**Background**

Road crews post a worker with a flag ahead of lane closures, where drivers sometimes hit him. Dealers in traffic equipment want a solar-powered, life-size dummy worker that waves two flags in his place. They sell and rent it to road contractors, whose crews set it up by hand, treat it roughly and have no technician on site.

**Goals**

- A figure in high-visibility work clothes and hard hat, the top of its head at least 1.8 m above the road.
- Two red flags of at least 0.1 m² each, waved up and down in turn, 30 times a minute, through at least 60 degrees.
- Red and blue lamps that flash in turn, and a siren that can be switched off.
- An 8 h shift on one charge at 12 V without sun, siren off. A fine day's sun gives back at least half a shift; mains charging may supply the rest.
- One switch that stops everything. The battery can be changed without undressing the figure.

**Constraints**

- 400 a year. Price matters a great deal: this is a cheap product.
- At most 60 kg, for two people to lift; at most 1.3 x 0.7 m on the road.
- Stands loose in a 12 m/s wind, and in 20 m/s with four of the crew's 15 kg sandbags.
- Bears 100 N down on a wrist, 100 N backwards on the top edge of the lamps' mounting, and 200 N down on any corner of the base.
- A caught arm presses with no more than 60 N at the wrist, and the drive survives it.
- Outdoors all year, in rain, sun and dust.
- The maker is a small equipment works that can machine, print, weld, cut and bend metal, mould plastics, sew and coat, with the usual suppliers of castings, pressings, electronics and standard parts.

---

**What decides the design: wind and charge**

The figure is tall, light and wears a jacket, so wind tips it long before anything breaks. I estimate the overturning moment of a 20 m/s wind from the front at 285 N m. It grows with the square of the speed, so 12 m/s gives 285 x 0.36 = 103 N m.

The second problem is energy. With the siren off the mean load is 22 W, so a shift takes 22 x 8 / 12 = 14.7 Ah.

**A battery box as the base**

The heavy things go low. A steel box, 490 mm wide and 545 mm long, holds the 8.6 kg battery in the middle of its floor. A 600 mm square lid covers it 300 mm above the road. The figure stands on the lid, which brings the helmet's top to 2,085 mm.

The solar panel could go on a mast above the head. Tilted 27 degrees, it would show 0.16 m² to the wind: at 12 m/s that is 16 N at 2.3 m, or 37 N m, a fifth of what the figure's own weight can hold. I lean it against the front of the box instead. With the rear feet set back, this lengthens the footprint to 1,179 mm and leaves the panel's lower edge almost on the road, where it gets dirty and kicked; a bumper for it isn't in the model yet.

Each lid corner has an 8 mm hole for a sandbag's steel hook. With the rear feet under the box's own corners, the figure and four bags would hold a 20 m/s wind with only some 10 N m to spare. Each 10 mm further back adds 12 N m, so the rear feet stand 60 mm further back, on 3 mm steel angles welded to the box's sides. There the figure's own weight holds 189 N m, and four bags add at least 4 x 147 N x 0.30 m = 176 N m. About to tip, each rear foot bears 580 N and bends its angle with 580 N x 16 mm over 75 mm³, or 124 MPa.

**Battery and panel**

A sealed 12 V 28 Ah lead-acid battery, used to 80%, gives 269 Wh, or 12.2 h at 22 W. That is more than a mild day needs, but age takes a fifth of its capacity, and at -10 °C it yields only about three quarters of the rest, even drained to the end: 28 x 0.8 x 0.75 = 16.8 Ah, for a shift of 14.7. A 20 Ah battery would then give 12 Ah and stop after 6.5 h. Lead-acid suits the price, and its weight helps the figure to stand. The 45 W panel gives back about 10 Ah on a fine day, two thirds of a shift. A 14.8 V, 4 A mains charger plugs in at the rear, under the lid's overhang, and supplies the rest. A blocking diode keeps that socket dead when no charger is connected.

**One motor for two arms**

A reversing motor at each shoulder would need end switches and a controller to keep the arms in step. One worm gearmotor that only turns one way needs neither. It sits in the chest, 189 mm below the shoulder axis, with a crank on each end of its shaft. The cranks stand half a turn apart, so one arm rises as the other falls and their weights nearly cancel.

Crank 40, rod 180 and rocker 70 mm swing each arm through 70 degrees, from 34 below level to 36 above. The angle between rod and rocker stays between 53 and 127 degrees, so the linkage never comes near locking. Since 40² + 189² nearly equals 180² + 70², the up and down strokes take equal time.

At mid-stroke the motor's rated 8 N m gives 8 x 70 / 40 = 14 N m at one shoulder. The arm needs about 2 N m for its weight and under 1 N m to reverse. A 12 m/s gust square on the flag would add at most 12 N x 0.72 m = 9 N m.

**A caught arm**

A worm drive can't be pushed back, so a rigid arm would break the gear or hurt someone. Each rocker is therefore clamped in a friction hub that slips at 20 N m. At the wrist screw, 0.44 m from the axis, that is 45 N, plus about 5 N of the arm's weight. The hub doesn't reset itself; the crew pushes the arm back by hand.

**Shoulders and arms**

Each shoulder shaft is 12 mm quenched and tempered 42CrMo4 in two self-aligning flange bearings, 67 mm apart. These forgive a welded frame. 100 N on the wrist puts about 470 N on the outer bearing, before the linkage's own push is added. The shaft is weakest at the cross hole for the arm's bolt: 100 N x 195 mm over 63 mm³ gives 310 MPa. Once a stop holds the arm, up to 38 N m of twist over 214 mm³ raises that to about 440 MPa, half its yield strength.

The arm rod is 20 x 1.5 mm steel tube, splayed outward 23 degrees. The same load bends it at the hub with 100 N x 464 mm, or 124 MPa. The flag staff is 10 x 2 mm aluminium tube, cheap to replace, and it bends in a sideways knock before the arm does.

**Legs that carry the figure and the cable**

A single 32 x 2 mm mast would see up to 285 N m / 1,331 mm³ = 214 MPa in a 20 m/s wind, too near the 235 MPa yield. Two such tubes share it at 107 MPa at most and fill two trouser legs. They pass through the lid and bolt under it to folded channels, 94 mm wide and 530 mm long, which spread the moment.

The chest frame has turned spigots that drop 80 mm into the legs. Two clamp collars shut each slit tube on its spigot. A cross bolt would be cheaper, but it would block the bore that carries the motor's lead.

**A body inside the clothes**

Nothing here carries more than cloth, foam and a hard hat. At 400 a year injection tools don't pay. Head and leg shells are rotationally moulded HDPE; the two torso halves are vacuum formed ABS, and the back half comes off for service. Foam slabs fill the hips and sleeves.

The suit is sewn to measure. The stroke draws up to 150 mm of cloth under an arm, so each sleeve head has a 95 mm deep tuck, which holds 190 mm to spare.

**Sheet metal**

Box, lid and lamp board are laser-cut, folded and powder coated, with no tooling to pay for. The box is 1.2 mm; the lid and lamp board are 2 mm. A 200 N load on the tip of a lid corner acts 63 mm outside the box corner: 12.5 N m across some 100 mm of plate is 188 MPa. Two 3 mm ribs stiffen the lamp board.

**Wiring**

The main switch cuts every load. A second switch lies in the motor's only feed, and a third serves the siren. One board flashes the lamps, pulses the siren and sets the motor's speed. Its five plugs all differ, so none can be swapped. The motor's lead climbs the left leg, and no wire crosses a moving joint. Lamps and siren plug into a splitter behind their board, and one lead runs from there to a socket in the lid.

**Assembly and service**

1. Wire the open box. Fit legs and lamp board to the lid, and bolt the lid on.
2. Slide boots and trousers down the bare legs, then shells and foam through the waist.
3. Build head, motor and linkage into the chest frame on the bench, lower it into the legs and clamp it.
4. Close the torso, then add arms, jacket, helmet and flags.
5. Bolt on the panel and its stand, and strap in the battery through the rear hatch.

A battery change needs eight nuts, one strap and the two terminals.

**Check against the brief**

- Head height: met, 2,040 mm for 1,800, or 2,085 mm with the helmet. Hard hat and high-visibility suit: met, both are drawn.
- Flags: met, 360 x 316 mm, 0.114 m² for 0.1.
- Waving: met, 70 degrees for 60, at 30 a minute.
- Lamps and siren: met, the board flashes red and blue in turn, and the third switch silences the siren.
- 8 h shift: met by estimate, 12.2 h with a sound battery at its rated capacity, of which a draw of 1.8 A leaves a little less, and about 9 h with an aged one at -10 °C, drained to the end instead of to 80%. Harder frost can still cut the shift short; the buyer has yet to name the lowest temperature. With the siren always on a sound battery lasts 8 to 10 h, an aged and cold one 6 to 7 h.
- Sun: met by estimate, 10 of 14.7 Ah, with the panel toward the sun. Turned away, it lies in the figure's shadow, and its yield is to be measured. Daily full shifts still need the mains.
- One stop switch: met, but it is a toggle on the box, not an emergency-stop button.
- Battery change: met, its 165 x 175 mm pass the 300 x 200 mm rear hatch, below the clothes.
- Mass: about 59 kg by estimate, leads included, to be confirmed on the scales. The arm stops and the panel's bumper together may add no more than 0.5 kg.
- Footprint on the road: met, 1,179 x 600 mm within 1,300 x 700. Higher up, the staffs span about 1.2 m.
- Wind: to be tested. I estimate that it tips loose a little above 16 m/s, and holds at 20 m/s with the four bags, with 189 + 176 - 285 = 80 N m to spare. Sideways it holds (579 + 588) N x 0.267 m = 312 N m with them; the moment of a side wind is still to be worked out. Left without them in a gale, it falls, so a plate under the main switch asks for the bags at every set-up.
- Wrist load: missed. Rod and shaft stand 100 N, but the hub slips at about 40 N, so the arm drops and must be pushed back. That stays a miss until something catches the arm. Inside the chest, each shoulder shaft needs a stop just below the stroke, to catch the arm and bear the load. It takes 36 N m from the load (44 x cos 35°), 2 from the arm and up to 20 from the running motor; it has to be checked for these 58 N m and, with shaft and hub bolt, for the jolt of the drop.
- Lamp mounting: the ribs stand it at 59 MPa, a quarter of their yield strength; the give of the lid under them is to be tested.
- Lid corner: met by estimate, about 188 MPa against a yield of 235.
- Caught arm: not shown. It presses with about 50 N at the wrist, as long as the hub keeps its setting, but one that grips above 24 N m exceeds the 60 N. The hubs' scatter, new, worn and damp, has to be measured, and the setting lowered to suit. The slipping hub keeps the gear to about 12 N m, against its 20 N m peak. That is above the rated 8, so the heat in motor and hub before the 6 A breaker trips is to be tested. Nearer the shoulder the force is higher; whether that needs a guard is a question for the buyer.
- Weather: to be tested in rain, sun and dust. The box is meant to be rainproof but is vented, so the board is varnished.
- Price: not costed; parts and labour for 400 a year have to be added up before release.

**An arm that still drops**

The model that follows still lacks the arm stops and the panel's bumper. The stops hold up its release, since without them the figure misses the wrist load.

design.py (build123d, millimetres) builds the pieces and their assembly, and ends with product, the parts list, where each made piece names the folder of its shop programs. Its other words: bodies: what moves as one, the first standing still; joins: how the copies of a body hold; joints: a tree, each at 0 in the pose drawn; loops: pins that close a linkage; cables: drawn only; order: each copy with the way it comes from, and how far; show: about six seconds of the product at work; slings: cloth or cord fast to two bodies; yearly: how many are made in a year; spec: the ratings, loads, sizes and flows of such a product; drives: what moves each axis; tools: tool points with their payload. Part 1 of 4:

FILE: design.py
"""Solar flag-waving traffic safety robot: a road-work figure on a battery box, whose arms wave two flags in turn."""
import math
from bisect import bisect
from functools import cache
from itertools import accumulate

from build123d import *

# x runs to the figure's left, y to its back, z up from the floor.

# Battery box and lid
LID, LID_Z, LID_T, LID_EDGE = 600, 300, 2, 12
# Loose, it stands a wind of about 16 m/s by estimate. The crew weights it at every set-up, as it does its signs: a 15 kg sandbag hooked to each corner holds it at 20 m/s from any side.
TIE_HOLE, TIE_AT = 8, 280  # holes in the lid's four corners for the steel hooks of sandbags or guy lines
BOX_W, BOX_FRONT, BOX_REAR, SHEET, FOOT_H = 490, -275, 270, 1.2, 10
BOX_TOP, FLOOR_Z = LID_Z - LID_T, FOOT_H + SHEET
BOX_LIP = 28  # outward lips that the lid is bolted to
REAR_LIP, STUD_HOLE = 25, 8  # the rear lip holds the lid down behind the legs
SIDE_STUDS = [(s * (BOX_W / 2 + 16), y) for s in (-1, 1) for y in (-220, 220)]
REAR_STUDS = [(s * x, BOX_REAR + 13) for s in (-1, 1) for x in (50, 130)]
LID_STUDS = SIDE_STUDS + REAR_STUDS
FEET = [(s * (BOX_W / 2 - 23), BOX_FRONT + 23) for s in (-1, 1)]  # right in the front corners
BRACKET, BRACKET_Y, FOOT_OUT, FOOT_BACK = (30, 42, 160), BOX_REAR - 23, 22, 60  # angles that carry the rear feet further back, against a wind from the front: height, width, length
REAR_FEET = [(s * (BOX_W / 2 + FOOT_OUT), BRACKET_Y + FOOT_BACK) for s in (-1, 1)]
DRAINS = [(s * 165, u * 245) for s in (-1, 1) for u in (-1, 1)]  # they also let air in, which leaves under the lid
HATCH_W, HATCH_H, HATCH_Z, HATCH_LAP, GASKET_T, HATCH_SPACER = 300, 200, 145, 20, 3, (5.3, 10, 2)
HATCH_STUDS = [(s * (HATCH_W + HATCH_LAP) / 2, HATCH_Z + u * (HATCH_H + HATCH_LAP) / 2) for s in (-1, 0, 1) for u in (-1, 0, 1) if s or u]
STIFFENER_W, STIFFENER_H, STIFFENER_L = 94, 22, 530
SWITCH_Z, SWITCH_YS, SWITCH_HOLE = 245, (-185, -125, -65), 12.2  # main, motor and siren switch in the left wall
BAG_PLATE, BAG_PLATE_Z = (110, 36, 1), 205  # under the main switch
FUSE_X, FUSE_Z, CHARGE_X, CHARGE_FUSE_Z = -205, 100, 205, 190  # the main fuse and the charging socket's own, in the rear wall
FUSES = [(FUSE_X, FUSE_Z), (CHARGE_X, CHARGE_FUSE_Z)]
GLAND_HOLE, LAMP_OUTLET = 16.2, (200, -150)  # the lamp board's lead plugs into the lid
PANEL_INLET, CHARGE_INLET = (-170, 95), (CHARGE_X, 235)  # sockets for the panel in the front wall, and for a mains charger in the rear wall under the lid's overhang
INLET_SEAT, INLET_L, INLET_PLUG_L, INLET_BACK, OUTLET_L = 4, 14, 42, 8, 12
ROUND_PLUG, CAP_H, CAP_EYE = {8: (6, 10, 26), 12: (7, 15, 40)}, 8, (18, 1)  # M8 and M12 plugs: thread's length, across, body's length; the cord's eye: reach, thickness
DIODE, DIODE_Z, DIODE_STUD, DIODE_EAR = (24, 22, 14), 130, 20, 3  # inside the rear wall, which cools it
DIODE_STUDS = [(CHARGE_X, DIODE_Z + s * DIODE_STUD) for s in (-1, 1)]
WELD_SCREW = (16, 14, 2.2, 6.6)  # DIN 34817 M6: length, head across and high, hole
WELD_NUT, NUT_FLANGE = (14, 6.5, 10.5, 0.9), (14.2, 1.1)  # DIN 929 M8: flats, height, hole for its collar, collar's height; flange of DIN 6926 and 6921 M6
CLINCH = {4: (5.4, 7.9, 2), 6: (8.7, 11, 4)}  # self-clinching nuts: shank, body, height

# Inside the box
BATTERY = (165, 125, 175)  # 12 V 28 Ah sealed lead-acid case with M5 terminals
PAD, PAD_X, PAD_SQUEEZED = (40, 120, 10), 60, 7
TRAY, STRAP_W, STRAP_T = (170, 131, 30), 25, 1.5
BATTERY_Z = FLOOR_Z + SHEET + PAD_SQUEEZED
CHARGER, CHARGER_AT, CHARGER_STUD = (133, 70, 32), (55, 215), 60  # on the right wall, as is the control board: both are reached through the hatch
PCB, PCB_AT, PCB_HOLE, STANDOFF_L = (120, 70, 1.6), (195, 215), (55, 30), 10
PCB_HOLES = [(s * PCB_HOLE[0], u * PCB_HOLE[1]) for s in (-1, 1) for u in (-1, 1)]
# The board's sockets, no two alike: middle, width and depth of the housing
HEADERS = {"Supply": ((42, -28), (16, 8)), "Drive": ((16, -20), (8, 13)), "Switch": ((-8, -26), (6, 10)), "Lamp": ((-28, -26), (14, 10)), "Run": ((48, -4), (13, 14))}
HEADER_H, PLUG_H = 13, 11
HEADER_HOLES = (("Supply", 4.5, [(-3.6, 0), (3.6, 0)]), ("Drive", 1.8, [(0, 2.85), (0, -2.85)]), ("Drive", 3, [(-6.17, -3.18), (6.17, -3.18)]),
                ("Run", 1.8, [(s * 2.85, u * 2.85) for s in (-1, 1) for u in (-1, 1)]), ("Run", 3, [(3.18, -8.02), (3.18, 8.02)]))  # XT60 pins; Mega-Fit pins and pegs
CLIP_ROOM, CLIP_WALL, LOOM_Z, REAR_CLIP_Z = (32, 8), 1.5, 147, 266

# Lamp board
BOARD_W, BOARD_H, BOARD_T, BOARD_Y, BOARD_RIM, BOARD_FOOT = 550, 290, 2, -255, 20, 60
RIB_X, RIB_KNEE = 195, 140
BOARD_STUDS, BOARD_STUD_Y = [s * RIB_X + u * 20 for s in (-1, 1) for u in (-1, 1)], BOARD_FOOT / 2
COVER_D, COVER_LOW, COVER_HIGH, COVER_SLOPE = 65, 168, 272, 20
COVER_SCREWS, COVER_SCREW_Y = (190, 255), 12
HANG_HOLE_Z, PUSH_RIVET = 14, 5  # the board hangs by this hole for coating; a push rivet plugs it
LAMP, LAMP_X, LAMP_Z, LAMP_SCREW, LENS_D = (214, 84, 22), 135, 224, 90, 10
SIREN, SIREN_Z, SIREN_HORN, SIREN_SCREW = (222, 118, 6), 93, (192, 94), 104
LAMP_HOLE, LAMP_BOOT = 12, (11, 8)  # the hole behind a lamp passes its plug, and takes its lead's boot
SPLITTER, SPLITTER_Z, SPLITTER_STUD, SPLITTER_EAR = (88, 24, 18), 245, 53, 2  # under the cover, its ports downward
PORT_X, TRUNK_X = {"red": -33, "siren": -11, "blue": 33}, 11

# Solar panel and stand
PANEL, PANEL_TILT, PANEL_TOP = (570, 610, 25), 27, (0, -308, LID_Z)
PANEL_LIP, PANEL_BACK, GLASS_T, MITRE_SEAM, CORNER_RIVET = 9, 30, 4, 0.6, (5, 1)
GLASS_TOP = PANEL[2] - 1.2
CELL, CELL_PITCH, CELL_COUNT, BUSBARS = (134, 57), (136, 61), (4, 9), 3
ANGLE, ANGLE_W, ANGLE_T, RAIL_L, RAIL_BOLT = 20, 40, 2, 604, 150
PANEL_PLAY, RAIL_SLOT, RAIL_SLOT_IN = 3, (12, 7.5), 27  # room at each side of the panel; slots for its bolts, inboard of the foot rails
POST, FOOT_RAIL, STAND_WALL, FOOT_MITRE = 20, 15, 1.2, 60
STAND_X = PANEL[0] / 2 + PANEL_PLAY + ANGLE_T
CROSS_Z, LUG_X, LUG_ZS, LUG_H, LUG_END = 258, 230, (40, 170), 40, 12
STAND_STUDS = [(s * LUG_X, z) for s in (-1, 1) for z in LUG_ZS]  # beside the front wall's welded edges

# Legs and chest frame
LEG_X, LEG_Y, LEG_D, LEG_WALL, LEG_BOLTS, FLANGE, FLANGE_T = 90, 205, 32, 2, 60, 84, 6
LEG_SEAL = (31, 38, 44, 3)  # grommet in the lid: bore, groove, lips across and high
FLANGE_Z = BOX_TOP - STIFFENER_H - FLANGE_T
WAIST_Z, WAIST_PLATE, PLATE = 1320, (236, 84), 3
UPRIGHT_D, UPRIGHT_WALL, UPRIGHT_DIP, SPIGOT_D, LEAD_HOLE, LEAD_D, LEAD_Z = 28, 2, 80, 27.7, 16, 7, 1375
SLIT_W, SLIT_L, SLIT_END, WELD_PLAY = 3, 120, 6, 0.3
CLAMP_D, CLAMP_H, CLAMP_LUG, CLAMP_SCREW, CLAMP_DIPS = 40, 15, 20, 23, (12, 64)
BEAM_W, BEAM_H, BEAM_WALL, BEAM_TOP = 30, 20, 2, 1738
BEAM_Z = BEAM_TOP - BEAM_H
INNER_EAR_X, OUTER_EAR_X, EAR_W, EAR_T, EAR_HOLE = 113, 180, 70, 4, 25  # their outer faces
KEEL_X, KEEL_T, KEEL_END, KEEL_WIDEST, KEEL_DISC, TAB_W, TAB_L, BELLY_TAB_Z, CHEST_TAB_Z = -28, 5, 40, 72, 76, 28, 36, 1375, 1605
NECK_Y, NECK_POST, NECK_PLATE = 138, (20, 1.5, 60), (120, 128)
NECK_SCREWS = [(s * 24, NECK_Y + u * 24) for s in (-1, 1) for u in (-1, 1)]
NECK_HOLE, RIVET_NUT = 20.5, (6, 7, 10)  # M4 countersunk rivet nut, drawn before it is set: shank, head, length

# Waving gear: a crank and rocker for each arm, the cranks half a turn apart
SHOULDER_Y, SHOULDER_Z = 165, 1700
CRANK, LINK, ROCKER, CENTRES, CRANK_ANGLE, ARM_LEAD = 40, 180, 70, 189, 108, 19
CRANK_Z = SHOULDER_Z - CENTRES
SHAFT_D, LEVER_X, LEVER_T, ROCKER_T, CRANK_BOSS, ROCKER_BOSS, PIN_BOSS, SPACER = 12, 40, 12, 6, 14, 27, 10, 3
SHAFT_GROUND = SHAFT_D - 0.04  # with 8 microns of zinc it still slides through its bearings
KEY, KEY_L, HUB_KEY_L, KEY_SUNK = 4, 12, 28, 2.5  # DIN 6885 keys
# Each rocker is gripped in a slip hub, which gives at 20 N m, or 45 N at the wrist: the worm wheel sees 12.3 N m at most. An arm that has slipped is pushed back by hand.
SLIP_D, SLIP_L, SLIP_FLANGE, SLIP_LINING, SLIP_BUSH, SLIP_THREAD = 45, 33, 8.5, 2.5, 35, 30
SLIP_SEAT = SLIP_FLANGE + SLIP_LINING
SLIP_X = LEVER_X + LEVER_T - ROCKER_T - SLIP_SEAT
MOTOR_PCD, MOTOR_SCREW_ANGLES, WORM_OFFSET = 51, (180, 60, -60), 40
BALL_W, ROD_END_L, STUD_GRIP = 12, 36, 13  # ISO 12240-4 rod end, M8
UNIT_L, UNIT_W, UNIT_BOLTS, UNIT_FLANGE, UNIT_H = 63, 38, 48, 5.5, 11.5  # self-aligning flange bearing KFL001
INSERT_D, INSERT_SPAN, INSERT_SCREW = 19, (2, 17.5), 14.5  # its inner ring, with two set screws
SPACER_D, SPACER_BORE, STUD_THREAD, SEAL_BORE, SEAL_D, SEAL_T = 11, 8.2, 22, 11.7, 66, 2

# Arms and flags
ARM_X, SPLAY, ROD_D, ROD_WALL, ROD_L, WRIST = 250, 23, 20, 1.5, 500, 518
HUB, HUB_X, HUB_L, HUB_BOLT = 25, 232, 40, 5.1
SOCKET_D, SOCKET_L, SOCKET_HEAD, SOCKET_BORE, SOCKET_DEPTH, WRIST_SCREW = 16.7, 48, 3, 10.2, 42, 22
STAFF_D, STAFF_WALL, STAFF_L, STAFF_IN, STAFF_BEND_R = 10, 2, 387, 40, 40  # its length counts from the wrist
FLAG_HOIST, FLAG_T, BINDING_W, BINDING_T = 360, 0.5, 10, 0.4
FLAG_CLOSE, FLAG_FOLD, FLAG_LAP, FLAG_GAP, FLAG_STITCH = 50, 2, 14, 0.1, 1.5  # the pole sleeve closes at this angle, over this radius, onto a lap with two rows of stitches
FLAG_TIE, FLAG_TIE_IN, FLAG_TIE_HOLE, STAFF_KNOB = (2.5, 1), 15, 3.5, 18  # a cable tie near each end of the sleeve, and the end stop
STAFF_KINK, FLAG_BLOWN = {-1: 27, 1: 14}, {-1: 14, 1: 28}  # right, left: the bend at the wrist, and how the wind holds the cloth
RIGHT_DRAPE = (60, (-24, 70), 20, (44, 60), 28, (-38, 70), 25, (22, 80), 30)
LEFT_DRAPE = (30, (110, 50), 80, (-90, 40), 46)

# The figure. Rows are sections: height, x from and to, y from and to, y of the widest line, fullness (2 is an ellipse).
CLOTH, TAPE, SHELL, ROTO, RUN_OUT = 1, 0.8, 2, 3, 14  # a panel is formed longer by the run-out, and trimmed
SEAM_Y, HEM_Z, NECKLINE_Z, THROAT_Z, COLLAR_Z, PLACKET_X, ZIP_X = SHOULDER_Y, 1150, 1806, 1740, 1858, 44, (24, 38)
JACKET_SPAN, PLACKET_SPAN, COLLAR_SPAN, LEAF_SPAN = (HEM_Z, NECKLINE_Z), (HEM_Z, THROAT_Z), (NECKLINE_Z - 8, COLLAR_Z), (1610, 1895)
NAPE = ((1781, -172, 172, 58, 272, SEAM_Y, 2.2), (1795, -136, 136, 60, 251, SEAM_Y, 2.15), (1808, -104, 104, 60, 233, SEAM_Y, 2.1))
JACKET = ((1130, -221, 221, 18, 334, SEAM_Y, 3.1), (1340, -219, 219, 22, 335, SEAM_Y, 3.1), (1500, -218, 218, 24, 335, SEAM_Y, 3), (1600, -220, 220, 26, 334, SEAM_Y, 2.9),
          (1675, -228, 228, 36, 329, SEAM_Y, 2.6), (1735, -219, 219, 49, 315, SEAM_Y, 2.5), (1764, -202, 202, 55, 295, SEAM_Y, 2.35), *NAPE,
          (1830, -80, 80, 56, 213, 150, 2.1), (1858, -70, 70, 46, 195, 135, 2.1), (1900, -66, 66, 36, 180, 120, 2.1))
# The torso parts at the middle of the neck. Its back laps over its front, and both close in over the shoulders to the neck
PARTING_Y, TORSO_LAP, TORSO_GAP, TORSO_DRAFT, BACK_FULLER = 128, 16, 1.2, 0.06, 0.5
TORSO = ((1220, -168, 168, 76, 296, 3), (1340, -162, 162, 72, 290, 3), (1410, -165, 165, 72, 290, 3), (1570, -192, 192, 44, 312, 3), (1640, -203, 203, 44, 312, 3),
         (1700, -210, 210, 48, 312, 2.7), (1740, -204, 204, 56, 310, 2.5), (1764, -186, 186, 58, 295, 2.2), (1781, -159, 159, 58, 272, 2), (1795, -125, 125, 60, 251, 1.9), (1808, -94, 94, 60, 233, 1.9))
TORSO_SPAN, DECK_FALL, NECK_OPENING, NECK_SEAL_T, SHAFT_NOTCH, LAP_RIVET_ZS, LAP_TAPE = (1235, 1792), 4, 114.2, 5, 18, (1290, 1470, 1650), (10, 2)
LAP_HOLE = {-1: PUSH_RIVET, 1: 6.5}  # the rivets pass the back and catch in the front
HEAD = ((1741, -46, 46, 92, 184, NECK_Y, 2), (1749, -50, 50, 87, 187, NECK_Y, 2), (1760, -52, 52, 83, 188, 136, 2), (1785, -54, 54, 74, 184, 129, 2), (1800, -54, 54, 66, 178, 122, 2),
        (1808, -54, 54, 44, 175, 117, 2), (1814, -55, 55, 10, 172, 110, 2), (1822, -56, 56, -10, 166, 99, 2.05), (1836, -58, 58, -19, 158, 87, 2.1), (1852, -61, 61, -25, 149, 75, 2.15),
        (1875, -65, 65, -30, 141, 63, 2.2), (1900, -70, 70, -33, 143, 58, 2.25), (1925, -74, 74, -35, 151, 58, 2.25), (1950, -77, 77, -36, 158, 59, 2.2),
        (1980, -75, 75, -31, 155, 60, 2.15), (2010, -63, 63, -14, 138, 61, 2.1), (2030, -44, 44, 13, 113, 62, 2), (2040, -20, 20, 39, 87, 63, 2))
LEG = ((28, 318), (30, 560), (42, 660), (44, 790), (68, 1010), (72, 1100), (72, 1170))  # radius and height
ANKLE_R, HIP_R = 8, 25
TROUSER = ((540, 47, 133, 155, 255, LEG_Y, 2), (577, 47, 133, 155, 255, LEG_Y, 2), (625, 32, 158, 146, 276, LEG_Y, 2), (720, 30, 160, 146, 284, LEG_Y, 2.1), (820, 18, 168, 142, 298, LEG_Y, 2.1),
           (915, -2, 174, 130, 304, LEG_Y, 2.15), (1010, -24, 179, 116, 308, LEG_Y, 2.2), (1120, -34, 181, 106, 312, LEG_Y, 2.3), (1186, -34, 178, 110, 303, LEG_Y, 2.3),
           (1208, -34, 167, 125, 285, LEG_Y, 2.3), (1250, -34, 167, 125, 285, LEG_Y, 2.3))
TROUSER_SPAN, BELT_W, BELT_T = (560, 1230), 20, 2  # cuff and waist
BOOT = ((0, -50, 50, -208, 68, -90, 2.6), (16, -52, 52, -212, 71, -90, 2.6), (26, -50, 50, -208, 69, -88, 2.6), (46, -48, 48, -198, 68, -78, 2.5), (63, -46, 46, -168, 66, -54, 2.4),
        (86, -44, 44, -116, 63, -25, 2.3), (116, -42, 42, -78, 59, -6, 2.2), (150, -43, 43, -64, 58, 0, 2.1), (205, -47, 47, -64, 63, 0, 2), (250, -49, 49, -67, 68, 0, 2), (275, -50, 50, -71, 71, 0, 2))
INSOLE, TOE_OUT, BOOT_BEAD = 18, 20, (8, 1.5)
# A sleeve's rows run forward from the shoulder axis, with y up from the arm rod, from which the cloth hangs.
SLEEVE_SEAM, SLEEVE_SPAN = -35, (116, 395)  # the sleeve head reaches from there back to the armhole
SLEEVE = tuple((*r, SLEEVE_SEAM, 2.4) for r in ((-112, 110, 166, -56, -8), (-90, 120, 212, -84, 22), (-60, 140, 258, -128, 42), (-18, 165, 286, -158, 36), (30, 190, 304, -166, 20), (90, 230, 330, -162, 16),
                                                (170, 280, 364, -152, 15), (330, 356, 424, -124, 12), (430, 403, 461, -97, 12)))
# The stroke draws up to 150 mm more cloth under the arm, and 55 over it. Each sleeve head has twice the tuck's depth to spare
TUCK, TUCK_T, TUCK_GAP = 95, 0.8, 0.6  # its depth, its layers, and the room between them
FILLER_T, UPPER_FILLER, FORE_FILLER = 20, 255, 340  # their middles along the rod
SHOULDER_PAD_D, SHOULDER_PAD_AT = 84, (-10, -17)  # its middle, forward and up from the shoulder axis
HELMET_R, HELMET_LONG, HELMET_SKIRT, HELMET_AT, HELMET_T, BRIM, BRIM_BLEND, PEAK = 106, 28, 12, (0, 54, 1979), 2.5, 12, 4, 28
HELMET_POCKET, POCKET_AT = (38, 10, 18), 66  # the harness clips into four pockets, so many degrees from the front and the back
HEADBAND_Z, HEADBAND_T, HANGER_W = (1976, 1994), 4, 24
STRAP_FROM, STRAP_TO, CHIN_STRAP_W, STRAP_OUT, STRAP_LAP = (58, HEADBAND_Z[0] - 1), (32, 1810), 14, 1.9, 12
LEAF_FROM, LEAF_TO, LEAF_FACING, LEAF_W = (3, 46, THROAT_Z - 3), (70, 172, COLLAR_Z), (0.45, -0.7, 0.55), 92
TAPE_W, STRIP_W, CHEST_TAPE_Z, BACK_TAPE_Z, SLEEVE_TAPE_AT = 52, 16, 1616, 1335, 142
TAPE_END_Y = {-1: 78, 1: 108}  # the chest's trim runs to the armhole
SNAP_ZS, SNAP_POST = (1180, 1708), 5
STITCH_W, STITCH_DEEP, STITCH_IN, BOX_STITCH, BOX_STITCH_Z = 1.5, 0.4, 6, (44, 28), 1672  # topstitching on the collar, and the box stitch on the placket
# Reliefs on those surfaces: degrees from the front, height, spread in degrees and in height, rise, slant in degrees a millimetre.
FACE = ((0, 1906, 7.5, 22, 10, 0), (0, 1882, 10, 12, 15, 0), (11, 1877, 7, 8, 4, 0),  # nose
        (24, 1937, 20, 9, 3, 0), (25, 1920, 13, 11, -7, 0), (25, 1919, 9, 6, 3.5, 0), (42, 1895, 16, 16, 3, 0),  # brows, sockets, eyes, cheeks
        (0, 1858, 17, 6.5, 4, 0), (0, 1851, 20, 5, -2, 0), (0, 1844, 14, 6.5, 4, 0), (0, 1823, 18, 9, 2.5, 0),  # lips, chin
        (58, 1842, 22, 14, 3, 0), (92, 1838, 18, 18, -3, 0), (99, 1908, 10, 22, 10, 0), (95, 1905, 6, 10, -3, 0))  # jaw, ears
JACKET_FOLDS = ((44, 1400, 6, 170, -4, 0.02), (24, 1260, 6, 110, 3, 0), (62, 1680, 7, 45, -3, 0.2), (150, 1480, 8, 160, -4, 0))
TROUSER_FOLDS = ((-12, 1010, 12, 130, -6, -0.05), (30, 990, 11, 120, -5, 0), (22, 730, 13, 70, -7, -0.35), (-40, 680, 12, 60, -4, 0.1), (30, 612, 30, 14, 4, 0), (175, 800, 35, 20, -6, 0))
SLEEVE_FOLDS = ((45, 50, 22, 26, -6, 0.4), (-42, 280, 16, 60, -2.5, 0.1), (42, 290, 16, 60, -2.5, -0.1))


# ---------------------------------------------------------------- helpers
X, Y, Z = Vector(1, 0, 0), Vector(0, 1, 0), Vector(0, 0, 1)
ON, UNDER = (Align.CENTER, Align.CENTER, Align.MIN), (Align.CENTER, Align.CENTER, Align.MAX)
SIDES = (-1, 1)  # the figure's right, then its left


def sin(angle):
    return math.sin(math.radians(angle))


def cos(angle):
    return math.cos(math.radians(angle))


def tan(angle):
    return math.tan(math.radians(angle))


def at(point, up, across=None):
    """A place with its z along up."""
    return Plane(origin=tuple(point), x_dir=across, z_dir=up).location


def block(x=(-3000, 3000), y=(-3000, 3000), z=(-3000, 3000)):
    """The room between the limits given."""
    return Solid.make_box(x[1] - x[0], y[1] - y[0], z[1] - z[0], Plane(origin=(x[0], y[0], z[0])))


def pin(d, start, way, length):
    """A round bar, or the room of a hole."""
    return Solid.make_cylinder(d / 2, length, Plane(origin=tuple(start), z_dir=way))


def strip(start, heading, moves, t):
    """The section of a bent sheet, along its middle line: a number goes straight on, (angle, inside radius) bends to the left."""
    p, edges = Vector(*start), []
    left = lambda h: Vector(-sin(h), cos(h))
    edges.append(Edge.make_line(p + left(heading) * t / 2, p - left(heading) * t / 2))
    for move in moves:
        if isinstance(move, tuple):
            angle, radius = move[0], math.copysign(move[1] + t / 2, move[0])
            centre = p + left(heading) * radius
            edges += [Edge.make_three_point_arc(*(centre - left(heading + angle * f) * (radius + s * t / 2) for f in (0, 0.5, 1))) for s in SIDES]
            heading += angle
            p = centre - left(heading) * radius
        else:
            q = p + Vector(cos(heading), sin(heading)) * move
            edges += [Edge.make_line(p + left(heading) * s * t / 2, q + left(heading) * s * t / 2) for s in SIDES]
            p = q
    edges.append(Edge.make_line(p + left(heading) * t / 2, p - left(heading) * t / 2))
    return Face(Wire(edges))


def flange(start, end, out, turn, length, t, angle=90):
    """A bend of one thickness' radius and the flat beyond it, on the edge from start to end (at mid-thickness)."""
    plane = Plane(origin=start, x_dir=out, z_dir=out.cross(turn))
    return Solid.extrude(plane * strip((0, 0), 0, [(angle, t), length], t), Vector(end) - Vector(start))


class Skin:
    """A smooth surface along z through rows, with reliefs on it. Angles run from the front (-y) toward +x; depth is measured into the surface."""

    def __init__(self, rows, reliefs=(), even=True, draft=0, angles=7.5, step=14):
        self.rows, self.reliefs, self.even, self.draft, self.angles, self.step = rows, reliefs, even, draft, angles, step
        self.heights = [r[0] for r in rows]
        rates = [[(v - u) / (b[0] - a[0]) for u, v in zip(a, b)] for a, b in zip(rows, rows[1:])]
        self.slopes = [rates[0], *([2 * p * q / (p + q) if p * q > 0 else 0 for p, q in zip(a, b)] for a, b in zip(rates, rates[1:])), rates[-1]]

    def row(self, z):
        k = min(max(bisect(self.heights, z) - 1, 0), len(self.rows) - 2)
        h = self.heights[k + 1] - self.heights[k]
        t = (z - self.heights[k]) / h
        return [(1 + 2 * t) * (1 - t) ** 2 * a + t * (1 - t) ** 2 * h * p + t * t * (3 - 2 * t) * b + t * t * (t - 1) * h * q
                for a, b, p, q in zip(self.rows[k], self.rows[k + 1], self.slopes[k], self.slopes[k + 1])]

    def outer(self, z, angle):
        _, x0, x1, y0, y1, mid, n = self.row(z)
        s, c = sin(angle), cos(angle)
        full = (abs(s) ** n + abs(c) ** n) ** (-1 / n)
        dy = -full * c * (mid - y0 if c > 0 else y1 - mid)
        dx = full * s * ((x1 - x0) / 2 - self.draft * abs(dy))
        rise = 0
        for where, height, wide, high, lift, slant in self.reliefs:
            if abs(z - height) < 3 * high:
                middle = where + slant * (z - height)
                for centre in {middle, -middle} if self.even else (middle,):
                    rise += lift * math.exp(-(((angle - centre + 180) % 360 - 180) / wide) ** 2 - ((z - height) / high) ** 2)
        grow = 1 + rise / math.hypot(dx, dy)
        return (x0 + x1) / 2 + dx * grow, mid + dy * grow

    def point(self, z, angle, depth=0):
        """The point at height z on the surface that lies depth inside this one."""
        (x, y), base = self.outer(z, angle), z
        for _ in range(4 if depth else 0):
            (ax, ay), (bx, by), (ux, uy), (vx, vy) = self.outer(base, angle - 0.5), self.outer(base, angle + 0.5), self.outer(base - 1, angle), self.outer(base + 1, angle)
            nx, ny, nz = 2 * (by - ay), -2 * (bx - ax), (bx - ax) * (vy - uy) - (by - ay) * (vx - ux)
            size = depth / math.sqrt(nx * nx + ny * ny + nz * nz)
            base = z + nz * size
            x, y = self.outer(base, angle)
            x, y = x - nx * size, y - ny * size * (angle % 180 != 90)  # a seam stays in its plane
        return Vector(x, y, z)

    def hit(self, start, way, depth, reach=200):
        """Where a line from inside meets the surface at depth."""
        near, far = 0, reach
        while far - near > 0.01:
            p = start + way * (near + far) / 2
            _, _, x1, y0, y1, mid, _ = self.row(p.Z)
            q = self.point(p.Z, math.degrees(math.atan2(p.X / x1, (mid - p.Y) / (mid - y0 if p.Y < mid else y1 - mid))), depth)
            near, far = ((near + far) / 2, far) if math.hypot(p.X, p.Y - mid) < math.hypot(q.X, q.Y - mid) else (near, (near + far) / 2)
        return p

    def stations(self, z0, z1):
        """Heights at even steps along the surface."""
        fine = [z0 + (z1 - z0) * k / 200 for k in range(201)]
        marks = [[self.point(z, angle) for angle in (0, 89, 180)] for z in fine]
        run = [0, *accumulate(max((q - p).length for p, q in zip(a, b)) for a, b in zip(marks, marks[1:]))]
        count = max(round(run[-1] / self.step), 4)
        spots = [(bisect(run, s := run[-1] * k / count) - 1, s) for k in range(1, count)]
        return [z0, *(fine[i] + (fine[1] - fine[0]) * (s - run[i]) / (run[i + 1] - run[i]) for i, s in spots), z1]

    def curve(self, z, depth, span):
        count = round((span[1] - span[0]) / self.angles)
        points = [self.point(z, span[0] + (span[1] - span[0]) * k / count, depth) for k in range(count + 1)]
        return Edge.make_spline(points, parameters=list(range(count + 1)))

    def ring(self, z, depth):
        count = round(360 / self.angles)
        points = [self.point(z, 360 * (k + 0.5) / count - 270, depth) for k in range(count)]
        return Wire([Edge.make_spline(points, periodic=True, parameters=list(range(count + 1)))])

    def body(self, z0, z1, depth=0):
        """The solid inside the surface, between two heights."""
        return Solid.make_loft([self.ring(z, depth) for z in self.stations(z0, z1)])

    def panel(self, z0, z1, span, depth, t):
        """A sheet of thickness t whose outer face lies at depth, between two heights and two angles."""
        wires = []
        for z in self.stations(z0, z1):
            outer, inner = self.curve(z, depth, span), self.curve(z, depth + t, span)
            wires.append(Wire([outer, Edge.make_line(outer @ 1, inner @ 1), inner, Edge.make_line(inner @ 0, outer @ 0)]))
        return Solid.make_loft(wires)


FRONT, BACK, LEFT = (-90, 90), (90, 270), (0, 180)
jacket_skin = Skin(JACKET, JACKET_FOLDS, angles=5, step=12)
collar_skin = Skin(JACKET, JACKET_FOLDS, angles=5, step=6)
# Toward the front (-1) and the back (1): each half is widest at its rim, and the front lies deeper by the back's wall and the gap
RIM_Y = {way: PARTING_Y - way * TORSO_LAP / 2 for way in SIDES}
torso_skin = {way: Skin([(*r[:5], RIM_Y[way], r[5] + BACK_FULLER * (way > 0)) for r in TORSO], draft=TORSO_DRAFT) for way in SIDES}
TORSO_DEPTH = {-1: CLOTH + SHELL + TORSO_GAP, 1: CLOTH}
trouser_skin = Skin(TROUSER, TROUSER_FOLDS, even=False, step=12)
sleeve_skin = Skin(SLEEVE, SLEEVE_FOLDS, even=False)
head_skin = Skin(HEAD, FACE, angles=4, step=5.5)
boot_skin = Skin(BOOT, angles=10, step=9)


# ---------------------------------------------------------------- where things stand
def rocker_angle(crank):
    """The rocker's rise above level for a crank that has risen so far; both point forward at 0."""
    forward, up = CRANK * cos(crank), CRANK * sin(crank) - CENTRES
    reach = math.hypot(forward, up)
    return math.degrees(math.atan2(up, forward) + math.acos((reach ** 2 + ROCKER ** 2 - LINK ** 2) / (2 * reach * ROCKER)))


def ahead(angle):
    """Forward, raised by angle."""
    return Vector(0, -cos(angle), sin(angle))


DECK = {way: Plane((0, PARTING_Y, TORSO_SPAN[1] - TORSO_DEPTH[way]), X, ahead(90 + way * DECK_FALL)) for way in SIDES}  # the torso's top falls away from the neck
SHOULDER, CRANK_AXIS = Vector(0, SHOULDER_Y, SHOULDER_Z), Vector(0, SHOULDER_Y, CRANK_Z)
MOTOR_SOCKET = CRANK_AXIS + Vector(5, 8, -72)
CRANK_AT = {-1: CRANK_ANGLE, 1: CRANK_ANGLE + 180}
ROCKER_AT = {s: rocker_angle(CRANK_AT[s]) for s in SIDES}
ROCKER_ENDS = [math.degrees(math.acos((CENTRES ** 2 + ROCKER ** 2 - (LINK + s * CRANK) ** 2) / (2 * CENTRES * ROCKER))) - 90 for s in SIDES]
ARM_AT = {s: ROCKER_AT[s] + ARM_LEAD for s in SIDES}
ARM_UP = {s: ahead(ARM_AT[s] + 90) for s in SIDES}
LINK_X = LEVER_X + LEVER_T + SPACER + BALL_W / 2
CRANK_PIN = {s: CRANK_AXIS + ahead(CRANK_AT[s]) * CRANK + X * s * LINK_X for s in SIDES}
ROCKER_PIN = {s: SHOULDER + ahead(ROCKER_AT[s]) * ROCKER + X * s * LINK_X for s in SIDES}
LINK_WAY = {s: (ROCKER_PIN[s] - CRANK_PIN[s]).normalized() for s in SIDES}
ROD_ROOT = {s: SHOULDER + X * s * ARM_X for s in SIDES}
ROD_WAY = {s: ahead(ARM_AT[s]) * cos(SPLAY) + X * s * sin(SPLAY) for s in SIDES}
ROD_OUT = {s: X * s * cos(SPLAY) - ahead(ARM_AT[s]) * sin(SPLAY) for s in SIDES}
WRIST_AT = {s: ROD_ROOT[s] + ROD_WAY[s] * WRIST for s in SIDES}
STAFF_WAY = {s: ROD_WAY[s] * cos(STAFF_KINK[s]) + ARM_UP[s] * sin(STAFF_KINK[s]) for s in SIDES}
STAFF_UP = {s: ARM_UP[s] * cos(STAFF_KINK[s]) - ROD_WAY[s] * sin(STAFF_KINK[s]) for s in SIDES}
FLAG_WAY = {s: -STAFF_UP[s] * cos(FLAG_BLOWN[s]) - ROD_OUT[s] * s * sin(FLAG_BLOWN[s]) for s in SIDES}
STAFF_TAIL, FLAG_FROM = WRIST - ROD_L + STAFF_IN, STAFF_L - FLAG_HOIST - 2
STAFF_TIP = {s: WRIST_AT[s] + STAFF_WAY[s] * STAFF_L for s in SIDES}
WRIST_SCREW_AT = {s: ROD_ROOT[s] + ROD_WAY[s] * (ROD_L - WRIST_SCREW) for s in SIDES}
HUB_BOLT_X, CRANK_X, KEY_X = HUB_X + 10, LEVER_X + LEVER_T / 2, LEVER_X + LEVER_T - 1 - KEY_L / 2
BEARINGS = [(s, SHOULDER + X * s * x, along) for s in SIDES for x, along in ((INNER_EAR_X, Y), (OUTER_EAR_X, Z))]  # side, seat, line of its two screws
TABS = [(z, way, torso_skin[way].point(z, 90 + 90 * way, TORSO_DEPTH[way] + SHELL).Y - way * 0.1) for way in SIDES for z in (BELLY_TAB_Z, CHEST_TAB_Z)]
LEG_BOLT_SPOTS = [(s * LEG_BOLTS / 2, u * LEG_BOLTS / 2) for s in SIDES for u in SIDES]
MOTOR_SCREWS = [(MOTOR_PCD / 2 * cos(a), MOTOR_PCD / 2 * sin(a)) for a in MOTOR_SCREW_ANGLES]
PANEL_UP, PANEL_DOWN = ahead(90 - PANEL_TILT), ahead(-PANEL_TILT)
PANEL_BASE = Vector(PANEL_TOP) + PANEL_DOWN * PANEL[1] / 2 - PANEL_UP * PANEL[2]
PANEL_PLACE = at(PANEL_BASE, PANEL_UP, X)
PANEL_BOLTS = [(s * (STAND_X - RAIL_SLOT_IN), u * (RAIL_L / 2 - RAIL_BOLT)) for s in SIDES for u in SIDES]
RAIL_UNDER = PANEL_BASE - PANEL_UP * ANGLE_T
POST_Y = BOX_FRONT - 1.5 * POST
POST_L = RAIL_UNDER.Z + (POST_Y - RAIL_UNDER.Y) * tan(PANEL_TILT)
FOOT_RAIL_L = (POST_L - FOOT_RAIL) / tan(PANEL_TILT) - POST / 2 + FOOT_RAIL / 2 * tan(FOOT_MITRE)
BOARD_AT = Vector(0, BOARD_Y, LID_Z)
SPLITTER_AT = BOARD_AT + Vector(0, BOARD_T, SPLITTER_Z)
PORTS_AT = SPLITTER_AT + Vector(0, SPLITTER[2] / 2, -SPLITTER[1] / 2)
FLAG_PLACE = {s: at(WRIST_AT[s] + STAFF_WAY[s] * FLAG_FROM, STAFF_WAY[s], FLAG_WAY[s]) for s in SIDES}
LEAF_WAY = (Vector(LEAF_TO) - Vector(LEAF_FROM)).normalized()
LEAF_L = round((Vector(LEAF_TO) - Vector(LEAF_FROM)).length)
LEAF_UP = (Vector(LEAF_FACING) - LEAF_WAY * LEAF_WAY.dot(Vector(LEAF_FACING))).normalized()
mirrored = lambda v, s: Vector(s * v.X, v.Y, v.Z)
LEAF_PLACE = {s: at(mirrored(Vector(LEAF_FROM), s), mirrored(LEAF_UP, s), mirrored(LEAF_WAY.cross(LEAF_UP), s) * s) for s in SIDES}
SLEEVE_PLACE = {s: at(SHOULDER, ahead(ARM_AT[s]), X) for s in SIDES}
SNAP_PLACES = [at(jacket_skin.point(z, 0, -CLOTH), (0, -1, (jacket_skin.point(z + 5, 0).Y - jacket_skin.point(z - 5, 0).Y) / 10)) for z in SNAP_ZS]


def on_lap(z, way=1):
    """The outside of a half of the torso, at the middle of the left lap."""
    return torso_skin[way].hit(Vector(0, PARTING_Y, z), X, TORSO_DEPTH[way], ARM_X)


LAP_RIVETS = [at(mirrored(on_lap(z), s), mirrored(Y.cross(on_lap(z + 5) - on_lap(z - 5)), s)) for s in SIDES for z in LAP_RIVET_ZS]
SHAFT_NOTCHES, NOTCH_L = [Vector(s * round(on_lap(SHOULDER_Z).X - 3), RIM_Y[1], SHOULDER_Z) for s in SIDES], SHOULDER_Y + SHAFT_D / 2 - RIM_Y[1]


# ---------------------------------------------------------------- the figure
def other_side(part):
    with BuildPart() as p:
        add(part.mirror(Plane.YZ))
    return p.part


def make_head():
    low, high = HEAD[0][0], HEAD[-1][0]
    with BuildPart() as p:
        add(head_skin.body(low, high))
        add(head_skin.body(low + ROTO, high - ROTO, ROTO), mode=Mode.SUBTRACT)
        add(pin(NECK_HOLE, (0, NECK_Y, low - 1), Z, ROTO + 2), mode=Mode.SUBTRACT)
        with Locations(*[at((x, y, low), -Z) for x, y in NECK_SCREWS]):
            CounterSinkHole(RIVET_NUT[0] / 2, RIVET_NUT[1] / 2, ROTO + 1, 90)
    return p.part


def leg_body(wall=0):
    """The leg, or with wall the room in it."""
    low, high = LEG[0][1] + wall, LEG[-1][1] - wall
    with BuildPart() as p:
        with BuildSketch(Plane.XZ) as s:
            Polygon((0, low), *[(r - wall, min(max(z, low), high)) for r, z in LEG], (0, high), align=None)
            for (r, z), radius in zip(LEG, (ANKLE_R, 300, 300, 300, 300, 300, HIP_R)):
                fillet(s.vertices().sort_by_distance((r, z))[0], radius - wall)
        revolve(axis=Axis.Z)
    return p.part


def make_leg_shell():
    # Fills the trouser leg from the boot's insole to the hip
    with BuildPart() as p:
        add(leg_body())
        add(leg_body(ROTO), mode=Mode.SUBTRACT)
        add(pin(LEG_D + 1, (0, 0, 0), Z, WAIST_Z), mode=Mode.SUBTRACT)
    return p.part


def torso_block(way, wall=0, run_out=0):
    """All that lies inside a half of the torso, less wall, carried on past its hem and its rim."""
    skin, wires = torso_skin[way], []
    for z in skin.stations(TORSO_SPAN[0] - RUN_OUT, TORSO_SPAN[1] + 4):
        curve = skin.curve(z, TORSO_DEPTH[way] + wall, FRONT if way < 0 else BACK)
        feet = [Vector((curve @ u).X * (1 + 0.1 * TORSO_DRAFT), RIM_Y[way] - way * run_out, z) for u in (1, 0) if run_out]
        wires.append(Wire([curve, *Wire.make_polygon([curve @ 1, *feet, curve @ 0], close=False).edges()]))
    return Solid.make_loft(wires).split(DECK[way].offset(-wall), Keep.BOTTOM)


def torso_half(way):
    with BuildPart() as p:
        add(torso_block(way))
        split(bisect_by=Plane.XY.offset(TORSO_SPAN[0]))
        add(torso_block(way, SHELL, RUN_OUT), mode=Mode.SUBTRACT)
        add(pin(NECK_OPENING, (0, PARTING_Y, TORSO_SPAN[1]), -Z, RUN_OUT), mode=Mode.SUBTRACT)
        add([pin(5.5, (0, 0, z), Y, 400) for z in (BELLY_TAB_Z, CHEST_TAB_Z)], mode=Mode.SUBTRACT)
        with Locations(*LAP_RIVETS):
            Cylinder(LAP_HOLE[way] / 2, 16, mode=Mode.SUBTRACT)
    return p.part


def make_torso_front():
    return torso_half(-1)


def make_torso_back():
    # Slotted for the shoulder shafts; it comes off for service
    r = SHAFT_NOTCH / 2
    with BuildPart() as p:
        add(torso_half(1))
        notch = turned((0, -1), (r, -1), (r, NOTCH_L), (0, NOTCH_L + r * tan(31)))
        add([notch.moved(at(spot, Y)) for spot in SHAFT_NOTCHES], mode=Mode.SUBTRACT)
    return p.part


def make_neck_seal():
    # A sponge ring stretched onto the neck, drawn at its free thickness; the torso's opening squeezes it to 3 mm
    top = DECK[-1].offset(SHELL + TORSO_GAP)
    with BuildPart() as p:
        add(head_skin.body(TORSO_SPAN[1] - 20, TORSO_SPAN[1], -NECK_SEAL_T))
        add(head_skin.body(TORSO_SPAN[1] - 22, TORSO_SPAN[1] + 2), mode=Mode.SUBTRACT)
        split(bisect_by=top, keep=Keep.BOTTOM)
    return p.part


def make_lap_tape():
    # Sponge tape in the lap, from the shaft's slot over the shoulder to the neck, drawn free
    (w, t), top = LAP_TAPE, DECK[-1].origin.Z
    points = [(on_lap(z, -1).X, z) for z in torso_skin[-1].stations(SHOULDER_Z + SHAFT_NOTCH / 2, top)]
    ways = [(Vector(b) - Vector(a)).normalized() for a, b in zip([points[0], *points], points[1:])]
    outside = [*(Vector(point) + way.cross(Z) * t for point, way in zip(points, ways)), Vector(points[-1][0], top + t)]
    with BuildPart() as p:
        with BuildSketch(Plane.XZ):
            with BuildLine():
                Spline(*points)
                Polyline(points[-1], (NECK_OPENING / 2 + t, top), (NECK_OPENING / 2 + t, top + t), outside[-1])
                Spline(*outside)
                Line(outside[0], points[0])
            make_face()
        extrude(amount=w / 2, both=True)
    return p.part


def make_push_rivet(grip):
    # Its split shank catches behind the sheets
    r = PUSH_RIVET / 2
    with BuildPart() as p:
        add(turned((0, 1.5), (4.5, 1.5), (6, 0.4), (6, 0), (r - 0.1, 0), (r - 0.1, -grip), (r + 0.4, -grip), (r - 0.7, -grip - 4), (0, -grip - 4)))
        Box(2, 2 * PUSH_RIVET, grip + 4, align=UNDER, mode=Mode.SUBTRACT)
    return p.part


def girth(z, depth, bridged=False):
    """The outline round both halves of the trousers; bridged, it spans the creases between them."""
    angles = (0, 30, 60, 90, 120, 150, 180) if bridged else (-30, -15, 0, 22.5, 45, 67.5, 90, 112.5, 135, 157.5, 180, 195, 210)
    left = [(round(q.X, 1), round(q.Y, 1)) for q in (trouser_skin.point(z, angle, depth) for angle in angles)]
    with BuildSketch() as s:
        with BuildLine():
            for k in range(0, len(left) - 1, 2):
                ThreePointArc(*left[k:k + 3])
            for end, crease in ((left[0], -38), (left[-1], 218)):
                Line(end, (0, end[1] if bridged else round(trouser_skin.point(z, crease, depth).Y, 1)))
            mirror(about=Plane.YZ)
        make_face()
    return s.sketch


def pelvis_slab(z):
    """Stiff foam that grips both leg tubes and fills the trousers at that height"""
    with BuildPart() as p:
        extrude(girth(z, CLOTH), FILLER_T, dir=Z)
        add([pin(LEG_D - 1, (s * LEG_X, LEG_Y, 0), Z, FILLER_T) for s in SIDES], mode=Mode.SUBTRACT)
    return p.part


def make_hip_filler():
    return pelvis_slab(LEG[-1][1] + FILLER_T)


def make_waist_filler():
    return pelvis_slab(TROUSER_SPAN[1])


def make_belt():
    # Drawn tight on the waist, above the wider hips
    inside = girth(TROUSER_SPAN[1], 0, True)
    with BuildPart() as p:
        extrude(girth(TROUSER_SPAN[1], -BELT_T, True), BELT_W, dir=Z)
        with Locations((0, inside.bounding_box().min.Y, 0)):
            Box(36, 12, BELT_W, align=ON)  # buckle
        extrude(inside, BELT_W, dir=Z, mode=Mode.SUBTRACT)
    return p.part


def cut_panel(skin, heights, span, depth, t, **limits):
    with BuildPart() as p:
        add(skin.panel(heights[0] - RUN_OUT, heights[1] + RUN_OUT, span, depth, t))
        add(block(z=heights, **limits), mode=Mode.INTERSECT)
    return p.part


# No stock size fits the figure: a workwear maker cuts and sews the suit to these panels, and to the finished measures in its order.
# Each panel is drawn as it hangs, without its 10 mm seam allowance
@cache
def sleeve_room():
    """The inside of the left sleeve's head, which opens the armhole."""
    return sleeve_skin.body(SLEEVE[0][0], SLEEVE_SPAN[0] + 2, CLOTH)


def in_place(part, s):
    """What is drawn for the left sleeve, where it lies on that side."""
    return (part if s > 0 else part.mirror(Plane.YZ)).moved(SLEEVE_PLACE[s])


def make_left_jacket_front():
    with BuildPart() as p:
        add(cut_panel(jacket_skin, JACKET_SPAN, FRONT, 0, CLOTH, x=(ZIP_X[1], 3000)))
        add(in_place(sleeve_room(), 1), mode=Mode.SUBTRACT)
    return p.part


def make_right_jacket_front():
    # Runs on under the placket and its snaps to the zip
    with BuildPart() as p:
        add(cut_panel(jacket_skin, JACKET_SPAN, FRONT, 0, CLOTH, x=(-3000, ZIP_X[0])))
        add(block((-ZIP_X[1], 3000), z=(THROAT_Z, 3000)), mode=Mode.SUBTRACT)
        add(in_place(sleeve_room(), -1), mode=Mode.SUBTRACT)
    return p.part


def make_zip():
    # Closes the fronts under the placket
    return cut_panel(jacket_skin, PLACKET_SPAN, (-15, 30), 0, CLOTH, x=ZIP_X)


def make_jacket_back():
    with BuildPart() as p:
        add(cut_panel(jacket_skin, JACKET_SPAN, BACK, 0, CLOTH))
        add([in_place(sleeve_room(), s) for s in SIDES], mode=Mode.SUBTRACT)
    return p.part


def make_placket():
    w, h = (size / 2 for size in BOX_STITCH)
    with BuildPart() as stitch:
        add(cut_panel(jacket_skin, (BOX_STITCH_Z - h, BOX_STITCH_Z + h), (-15, 15), STITCH_DEEP - 2 * CLOTH, CLOTH, x=(-w, w)))
        add(block((STITCH_W - w, w - STITCH_W), z=(BOX_STITCH_Z - h + STITCH_W, BOX_STITCH_Z + h - STITCH_W)), mode=Mode.SUBTRACT)
    with BuildPart() as p:
        add(cut_panel(jacket_skin, PLACKET_SPAN, (-45, 45), -CLOTH, CLOTH, x=(-PLACKET_X, PLACKET_X)))
        add(stitch.part, mode=Mode.SUBTRACT)
        with Locations(*SNAP_PLACES):
            Cylinder(SNAP_POST / 2, 6 * CLOTH, mode=Mode.SUBTRACT)
    return p.part


def make_collar_band():
    return cut_panel(jacket_skin, COLLAR_SPAN, (75, 285), -CLOTH, CLOTH, y=(SEAM_Y + 0.5, 3000))

@cache
def make_left_collar_leaf():
    # Doubled cloth, topstitched along its free edges, in its own frame: x across, y from the throat to the shoulder
    with BuildPart() as stitch:
        add(collar_skin.panel(*LEAF_SPAN, (-20, 170), STITCH_DEEP - 4 * CLOTH, CLOTH).moved(LEAF_PLACE[1].inverse()))
        add(block((STITCH_IN, LEAF_W - STITCH_IN), (STITCH_IN, LEAF_L - STITCH_IN), (-LEAF_W, LEAF_W)), mode=Mode.INTERSECT)
        add(block((0, LEAF_W - STITCH_IN - STITCH_W), (STITCH_IN + STITCH_W, LEAF_L)), mode=Mode.SUBTRACT)
    with BuildPart() as p:
        add(collar_skin.panel(*LEAF_SPAN, (-20, 170), -3 * CLOTH, 2 * CLOTH).moved(LEAF_PLACE[1].inverse()))
        add(block((0, LEAF_W), (0, LEAF_L), (-LEAF_W, LEAF_W)), mode=Mode.INTERSECT)
        add(stitch.part, mode=Mode.SUBTRACT)
    return p.part


def make_right_collar_leaf():
    return other_side(make_left_collar_leaf())


@cache
def make_left_trouser_front():
    return cut_panel(trouser_skin, TROUSER_SPAN, FRONT, 0, CLOTH, x=(0, 3000))


@cache
def make_left_trouser_back():
    return cut_panel(trouser_skin, TROUSER_SPAN, BACK, 0, CLOTH, x=(0, 3000))


def make_right_trouser_front():
    return other_side(make_left_trouser_front())


def make_right_trouser_back():
    return other_side(make_left_trouser_back())


TUCK_FROM = SLEEVE_SPAN[0] - 3 * CLOTH


@cache
def sleeve_tuck():
    """The spare cloth of the left sleeve's head: it turns in, runs on inside the sleeve, folds back and comes out to the sleeve's seam."""
    seam, fold = SLEEVE_SPAN[0], SLEEVE_SPAN[0] + TUCK
    outer, inner = CLOTH + TUCK_GAP, CLOTH + 2 * TUCK_GAP + TUCK_T
    with BuildPart() as room:
        add(block(z=(TUCK_FROM + CLOTH, seam - CLOTH)))
        add(sleeve_skin.body(TUCK_FROM + CLOTH, fold - CLOTH, outer + TUCK_T))
        add(sleeve_skin.body(TUCK_FROM, fold, inner), mode=Mode.SUBTRACT)
    with BuildPart() as p:
        add(sleeve_skin.body(TUCK_FROM, seam, TUCK_T / 2))
        add(sleeve_skin.body(TUCK_FROM + CLOTH, fold, outer))
        add(room.part, mode=Mode.SUBTRACT)
        add(sleeve_skin.body(TUCK_FROM - CLOTH, fold + CLOTH, inner + TUCK_T), mode=Mode.SUBTRACT)
    return p.part


def make_sleeve_head(s):
    # Set into the armhole all round, and cut long for the whole stroke; what it has to spare lies in loose folds, drawn as one tuck
    with BuildPart() as p:
        add(in_place(sleeve_skin.body(SLEEVE[0][0] + 2, TUCK_FROM), s))
        add(jacket_skin.body(CRANK_Z, NECKLINE_Z), mode=Mode.SUBTRACT)
        add(in_place(sleeve_room(), s), mode=Mode.SUBTRACT)
        add(in_place(sleeve_tuck(), s))
    return p.part


@cache
def make_left_top_sleeve():
    return cut_panel(sleeve_skin, SLEEVE_SPAN, BACK, 0, CLOTH)


@cache
def make_left_under_sleeve():
    return cut_panel(sleeve_skin, SLEEVE_SPAN, FRONT, 0, CLOTH)


def make_right_top_sleeve():
    return other_side(make_left_top_sleeve())


def make_right_under_sleeve():
    return other_side(make_left_under_sleeve())


# High-visibility trim: a fluorescent webbing (layer 1) with a reflective strip (layer 2) stitched along it
TRIM_W = {1: TAPE_W, 2: STRIP_W}


def make_chest_trim(layer, s):
    half = TRIM_W[layer] / 2
    trim = cut_panel(jacket_skin, (CHEST_TAPE_Z - half, CHEST_TAPE_Z + half), FRONT, -layer * TAPE, TAPE, x=(PLACKET_X + 1, 3000), y=(-3000, TAPE_END_Y[s]))
    return trim if s > 0 else other_side(trim)


def make_back_trim(layer):
    half = TRIM_W[layer] / 2
    return cut_panel(jacket_skin, (BACK_TAPE_Z - half, BACK_TAPE_Z + half), BACK, -layer * TAPE, TAPE, y=(SEAM_Y + 40, 3000))


@cache
def make_leg_trim(layer):
    half = TRIM_W[layer] / 2
    return cut_panel(trouser_skin, (TROUSER_SPAN[0] + 60, HEM_Z + 20), (45, 135), -layer * TAPE, TAPE, y=(LEG_Y - half, LEG_Y + half))


@cache
def make_sleeve_trim(layer):
    half = TRIM_W[layer] / 2
    with BuildPart() as p:
        add(sleeve_skin.body(SLEEVE_TAPE_AT - half, SLEEVE_TAPE_AT + half, -layer * TAPE))
        add(sleeve_skin.body(SLEEVE_TAPE_AT - half - 2, SLEEVE_TAPE_AT + half + 2, -(layer - 1) * TAPE), mode=Mode.SUBTRACT)
    return p.part


def make_snap():
    with BuildPart() as p:
        Cylinder(7, 2.5, align=ON)
        fillet(p.edges().sort_by(Axis.Z)[-1], 2)
        Cylinder(SNAP_POST / 2, CLOTH, align=UNDER)  # its stud, on the right front
    return p.part


def make_boot():
    top = BOOT[-1][0]
    with BuildPart() as p:
        add(boot_skin.body(0, top))
        add(boot_skin.body(top - BOOT_BEAD[0], top, -BOOT_BEAD[1]))  # bead round the top
        add(boot_skin.body(INSOLE, top + 2, 3), mode=Mode.SUBTRACT)
        add(block(y=(-85, -25), z=(-1, 8)), mode=Mode.SUBTRACT)  # instep
        add(pin(LEG_D + 1, (0, 0, -1), Z, INSOLE + 2), mode=Mode.SUBTRACT)  # punched for the leg tube
        add(pin(LEG_SEAL[2] + 2, (0, 0, -1), Z, LEG_SEAL[3] + 2), mode=Mode.SUBTRACT)  # recessed over the lid's grommet
    return p.part


def dome(wall):
    """The helmet's crown, or with wall the room in it."""
    r = HELMET_R - wall
    with BuildPart() as p:
        add(pin(2 * r, (0, -HELMET_LONG / 2, 0), Y, HELMET_LONG))
        with Locations(*[(0, s * HELMET_LONG / 2) for s in SIDES]):
            Sphere(r, rotation=(90, 0, 0))
        split(bisect_by=Plane.XY)
        with BuildSketch():
            SlotCenterToCenter(HELMET_LONG, 2 * r, rotation=90)
        extrude(amount=-HELMET_SKIRT - wall)
    return p.part


POCKETS = [Pos(0, u * HELMET_LONG / 2) * Rot(0, 0, 90 - u * 90 + s * POCKET_AT) * Pos(0, HELMET_R - 3, 2 - HELMET_SKIRT) for s in SIDES for u in SIDES]


def make_helmet():
    w, l = HELMET_R, HELMET_R + HELMET_LONG / 2
    with BuildPart() as p:
        with BuildSketch(Plane.XY.offset(-HELMET_SKIRT - 1)):
            with BuildLine():
                EllipticalCenterArc((0, 0), w + BRIM, l + BRIM + 4, start_angle=0, arc_size=180)
                EllipticalCenterArc((0, 0), w + BRIM, l + PEAK, start_angle=180, arc_size=180)
            make_face()
        extrude(amount=5)
        fillet(p.edges().group_by(Axis.Z)[-1], 3)
        add(dome(0))
        with BuildSketch(Plane.XY.offset(3 - HELMET_SKIRT)):  # the crown flares into the brim
            SlotCenterToCenter(HELMET_LONG, 2 * (w + BRIM_BLEND), rotation=90)
        extrude(amount=2 * BRIM_BLEND, taper=30)
        with Locations(*POCKETS):
            Box(*HELMET_POCKET, align=ON)
        add(dome(HELMET_T), mode=Mode.SUBTRACT)
    return p.part


def make_harness():
    (low, high), (y, z) = HEADBAND_Z, STRAP_FROM
    with BuildPart() as band:
        add(block(z=(z, high + 1)))
        add(block(y=(y - HANGER_W / 2, y + HANGER_W / 2), z=(z - STRAP_LAP, z)))
        add(head_skin.body(z - STRAP_LAP - 2, high + 3, -HEADBAND_T), mode=Mode.INTERSECT)
        add(head_skin.body(z - STRAP_LAP - 2, z, -STRAP_OUT), mode=Mode.SUBTRACT)
    with BuildPart() as p:
        with Locations((0, HELMET_AT[1], low - POCKETS[0].position.Z)), Locations(*POCKETS):
            Box(HANGER_W, HELMET_R, high - low, align=ON)
        add(dome(HELMET_T).moved(Location(HELMET_AT)), mode=Mode.INTERSECT)
        add(band.part)
        add(head_skin.body(low - 3, high + 3), mode=Mode.SUBTRACT)
    return p.part


def make_chin_strap():
    # From the headband down the cheeks and under the chin
    down = Vector(0, STRAP_TO[0] - STRAP_FROM[0], STRAP_TO[1] - STRAP_FROM[1]).normalized()
    ways = [X * cos(angle) + down * sin(angle) for angle in range(0, 181, 3)]
    edges = [Edge.make_spline([head_skin.hit(Vector(0, *STRAP_FROM) + Y * s * CHIN_STRAP_W / 2, way, depth) for way in ways], parameters=list(range(len(ways))))
             for s, depth in ((-1, -0.4), (1, -0.4), (1, -STRAP_OUT), (-1, -STRAP_OUT))]
    sides = [Face.make_surface_from_curves(a, b) for a, b in zip(edges, edges[1:] + edges[:1])]
    ends = [Face(Wire.make_polygon([edge @ u for edge in edges])) for u in (0, 1)]
    with BuildPart() as p:
        add(Solid(Shell(sides + ends)))
    return p.part


FLAG_R, FOLD_R = (STAFF_D + FLAG_T) / 2, FLAG_FOLD + FLAG_T / 2  # to the middle of the cloth
FLAG_SLANT = (FLAG_R * (1 + cos(FLAG_CLOSE)) - FLAG_T - FLAG_GAP - FOLD_R * (1 - cos(FLAG_CLOSE))) / sin(FLAG_CLOSE)
LAP_END = (FLAG_R + FOLD_R) * sin(FLAG_CLOSE) + FLAG_SLANT * cos(FLAG_CLOSE) + FLAG_LAP
LAP_MIDDLE, FLAG_TIE_ZS = LAP_END - FLAG_LAP / 2, (FLAG_TIE_IN, FLAG_HOIST - FLAG_TIE_IN)


def flag(drape):
    """Polyester that runs along +x from its pole sleeve, which goes right round the staff on the z axis and is stitched down on the flag."""
    sleeve = [FLAG_LAP, (-FLAG_CLOSE, FLAG_FOLD), FLAG_SLANT, (180 + FLAG_CLOSE, STAFF_D / 2)]
    with BuildPart() as p:
        extrude(strip((LAP_END, FLAG_T + FLAG_GAP - FLAG_R), 180, [*sleeve, *drape], FLAG_T), FLAG_HOIST, dir=Z)
        with Locations((LAP_MIDDLE, (FLAG_T + FLAG_GAP) / 2 - FLAG_R)), GridLocations(FLAG_LAP - 2 * FLAG_STITCH, 0, 2, 1):
            Box(FLAG_STITCH, FLAG_T, FLAG_HOIST, align=ON)
        add([pin(FLAG_TIE_HOLE, (LAP_MIDDLE, 0, z), -Y, STAFF_D) for z in FLAG_TIE_ZS], mode=Mode.SUBTRACT)
    return p.part


def make_flag_binding(drape):
    # Tape folded over the three free edges, and stitched through
    first, *folds, last = drape
    section = lambda beyond, t: strip((LAP_END, -FLAG_R), 0, [first - LAP_END, *folds, last + beyond], t)
    with BuildPart() as p:
        for beyond, t, mode in ((BINDING_T, FLAG_T + 2 * BINDING_T, Mode.ADD), (0, FLAG_T, Mode.SUBTRACT), (-BINDING_W, FLAG_T + 4 * BINDING_T, Mode.SUBTRACT)):
            extrude(Pos(0, 0, -beyond) * section(beyond, t), FLAG_HOIST + 2 * beyond, dir=Z, mode=mode)
    return p.part
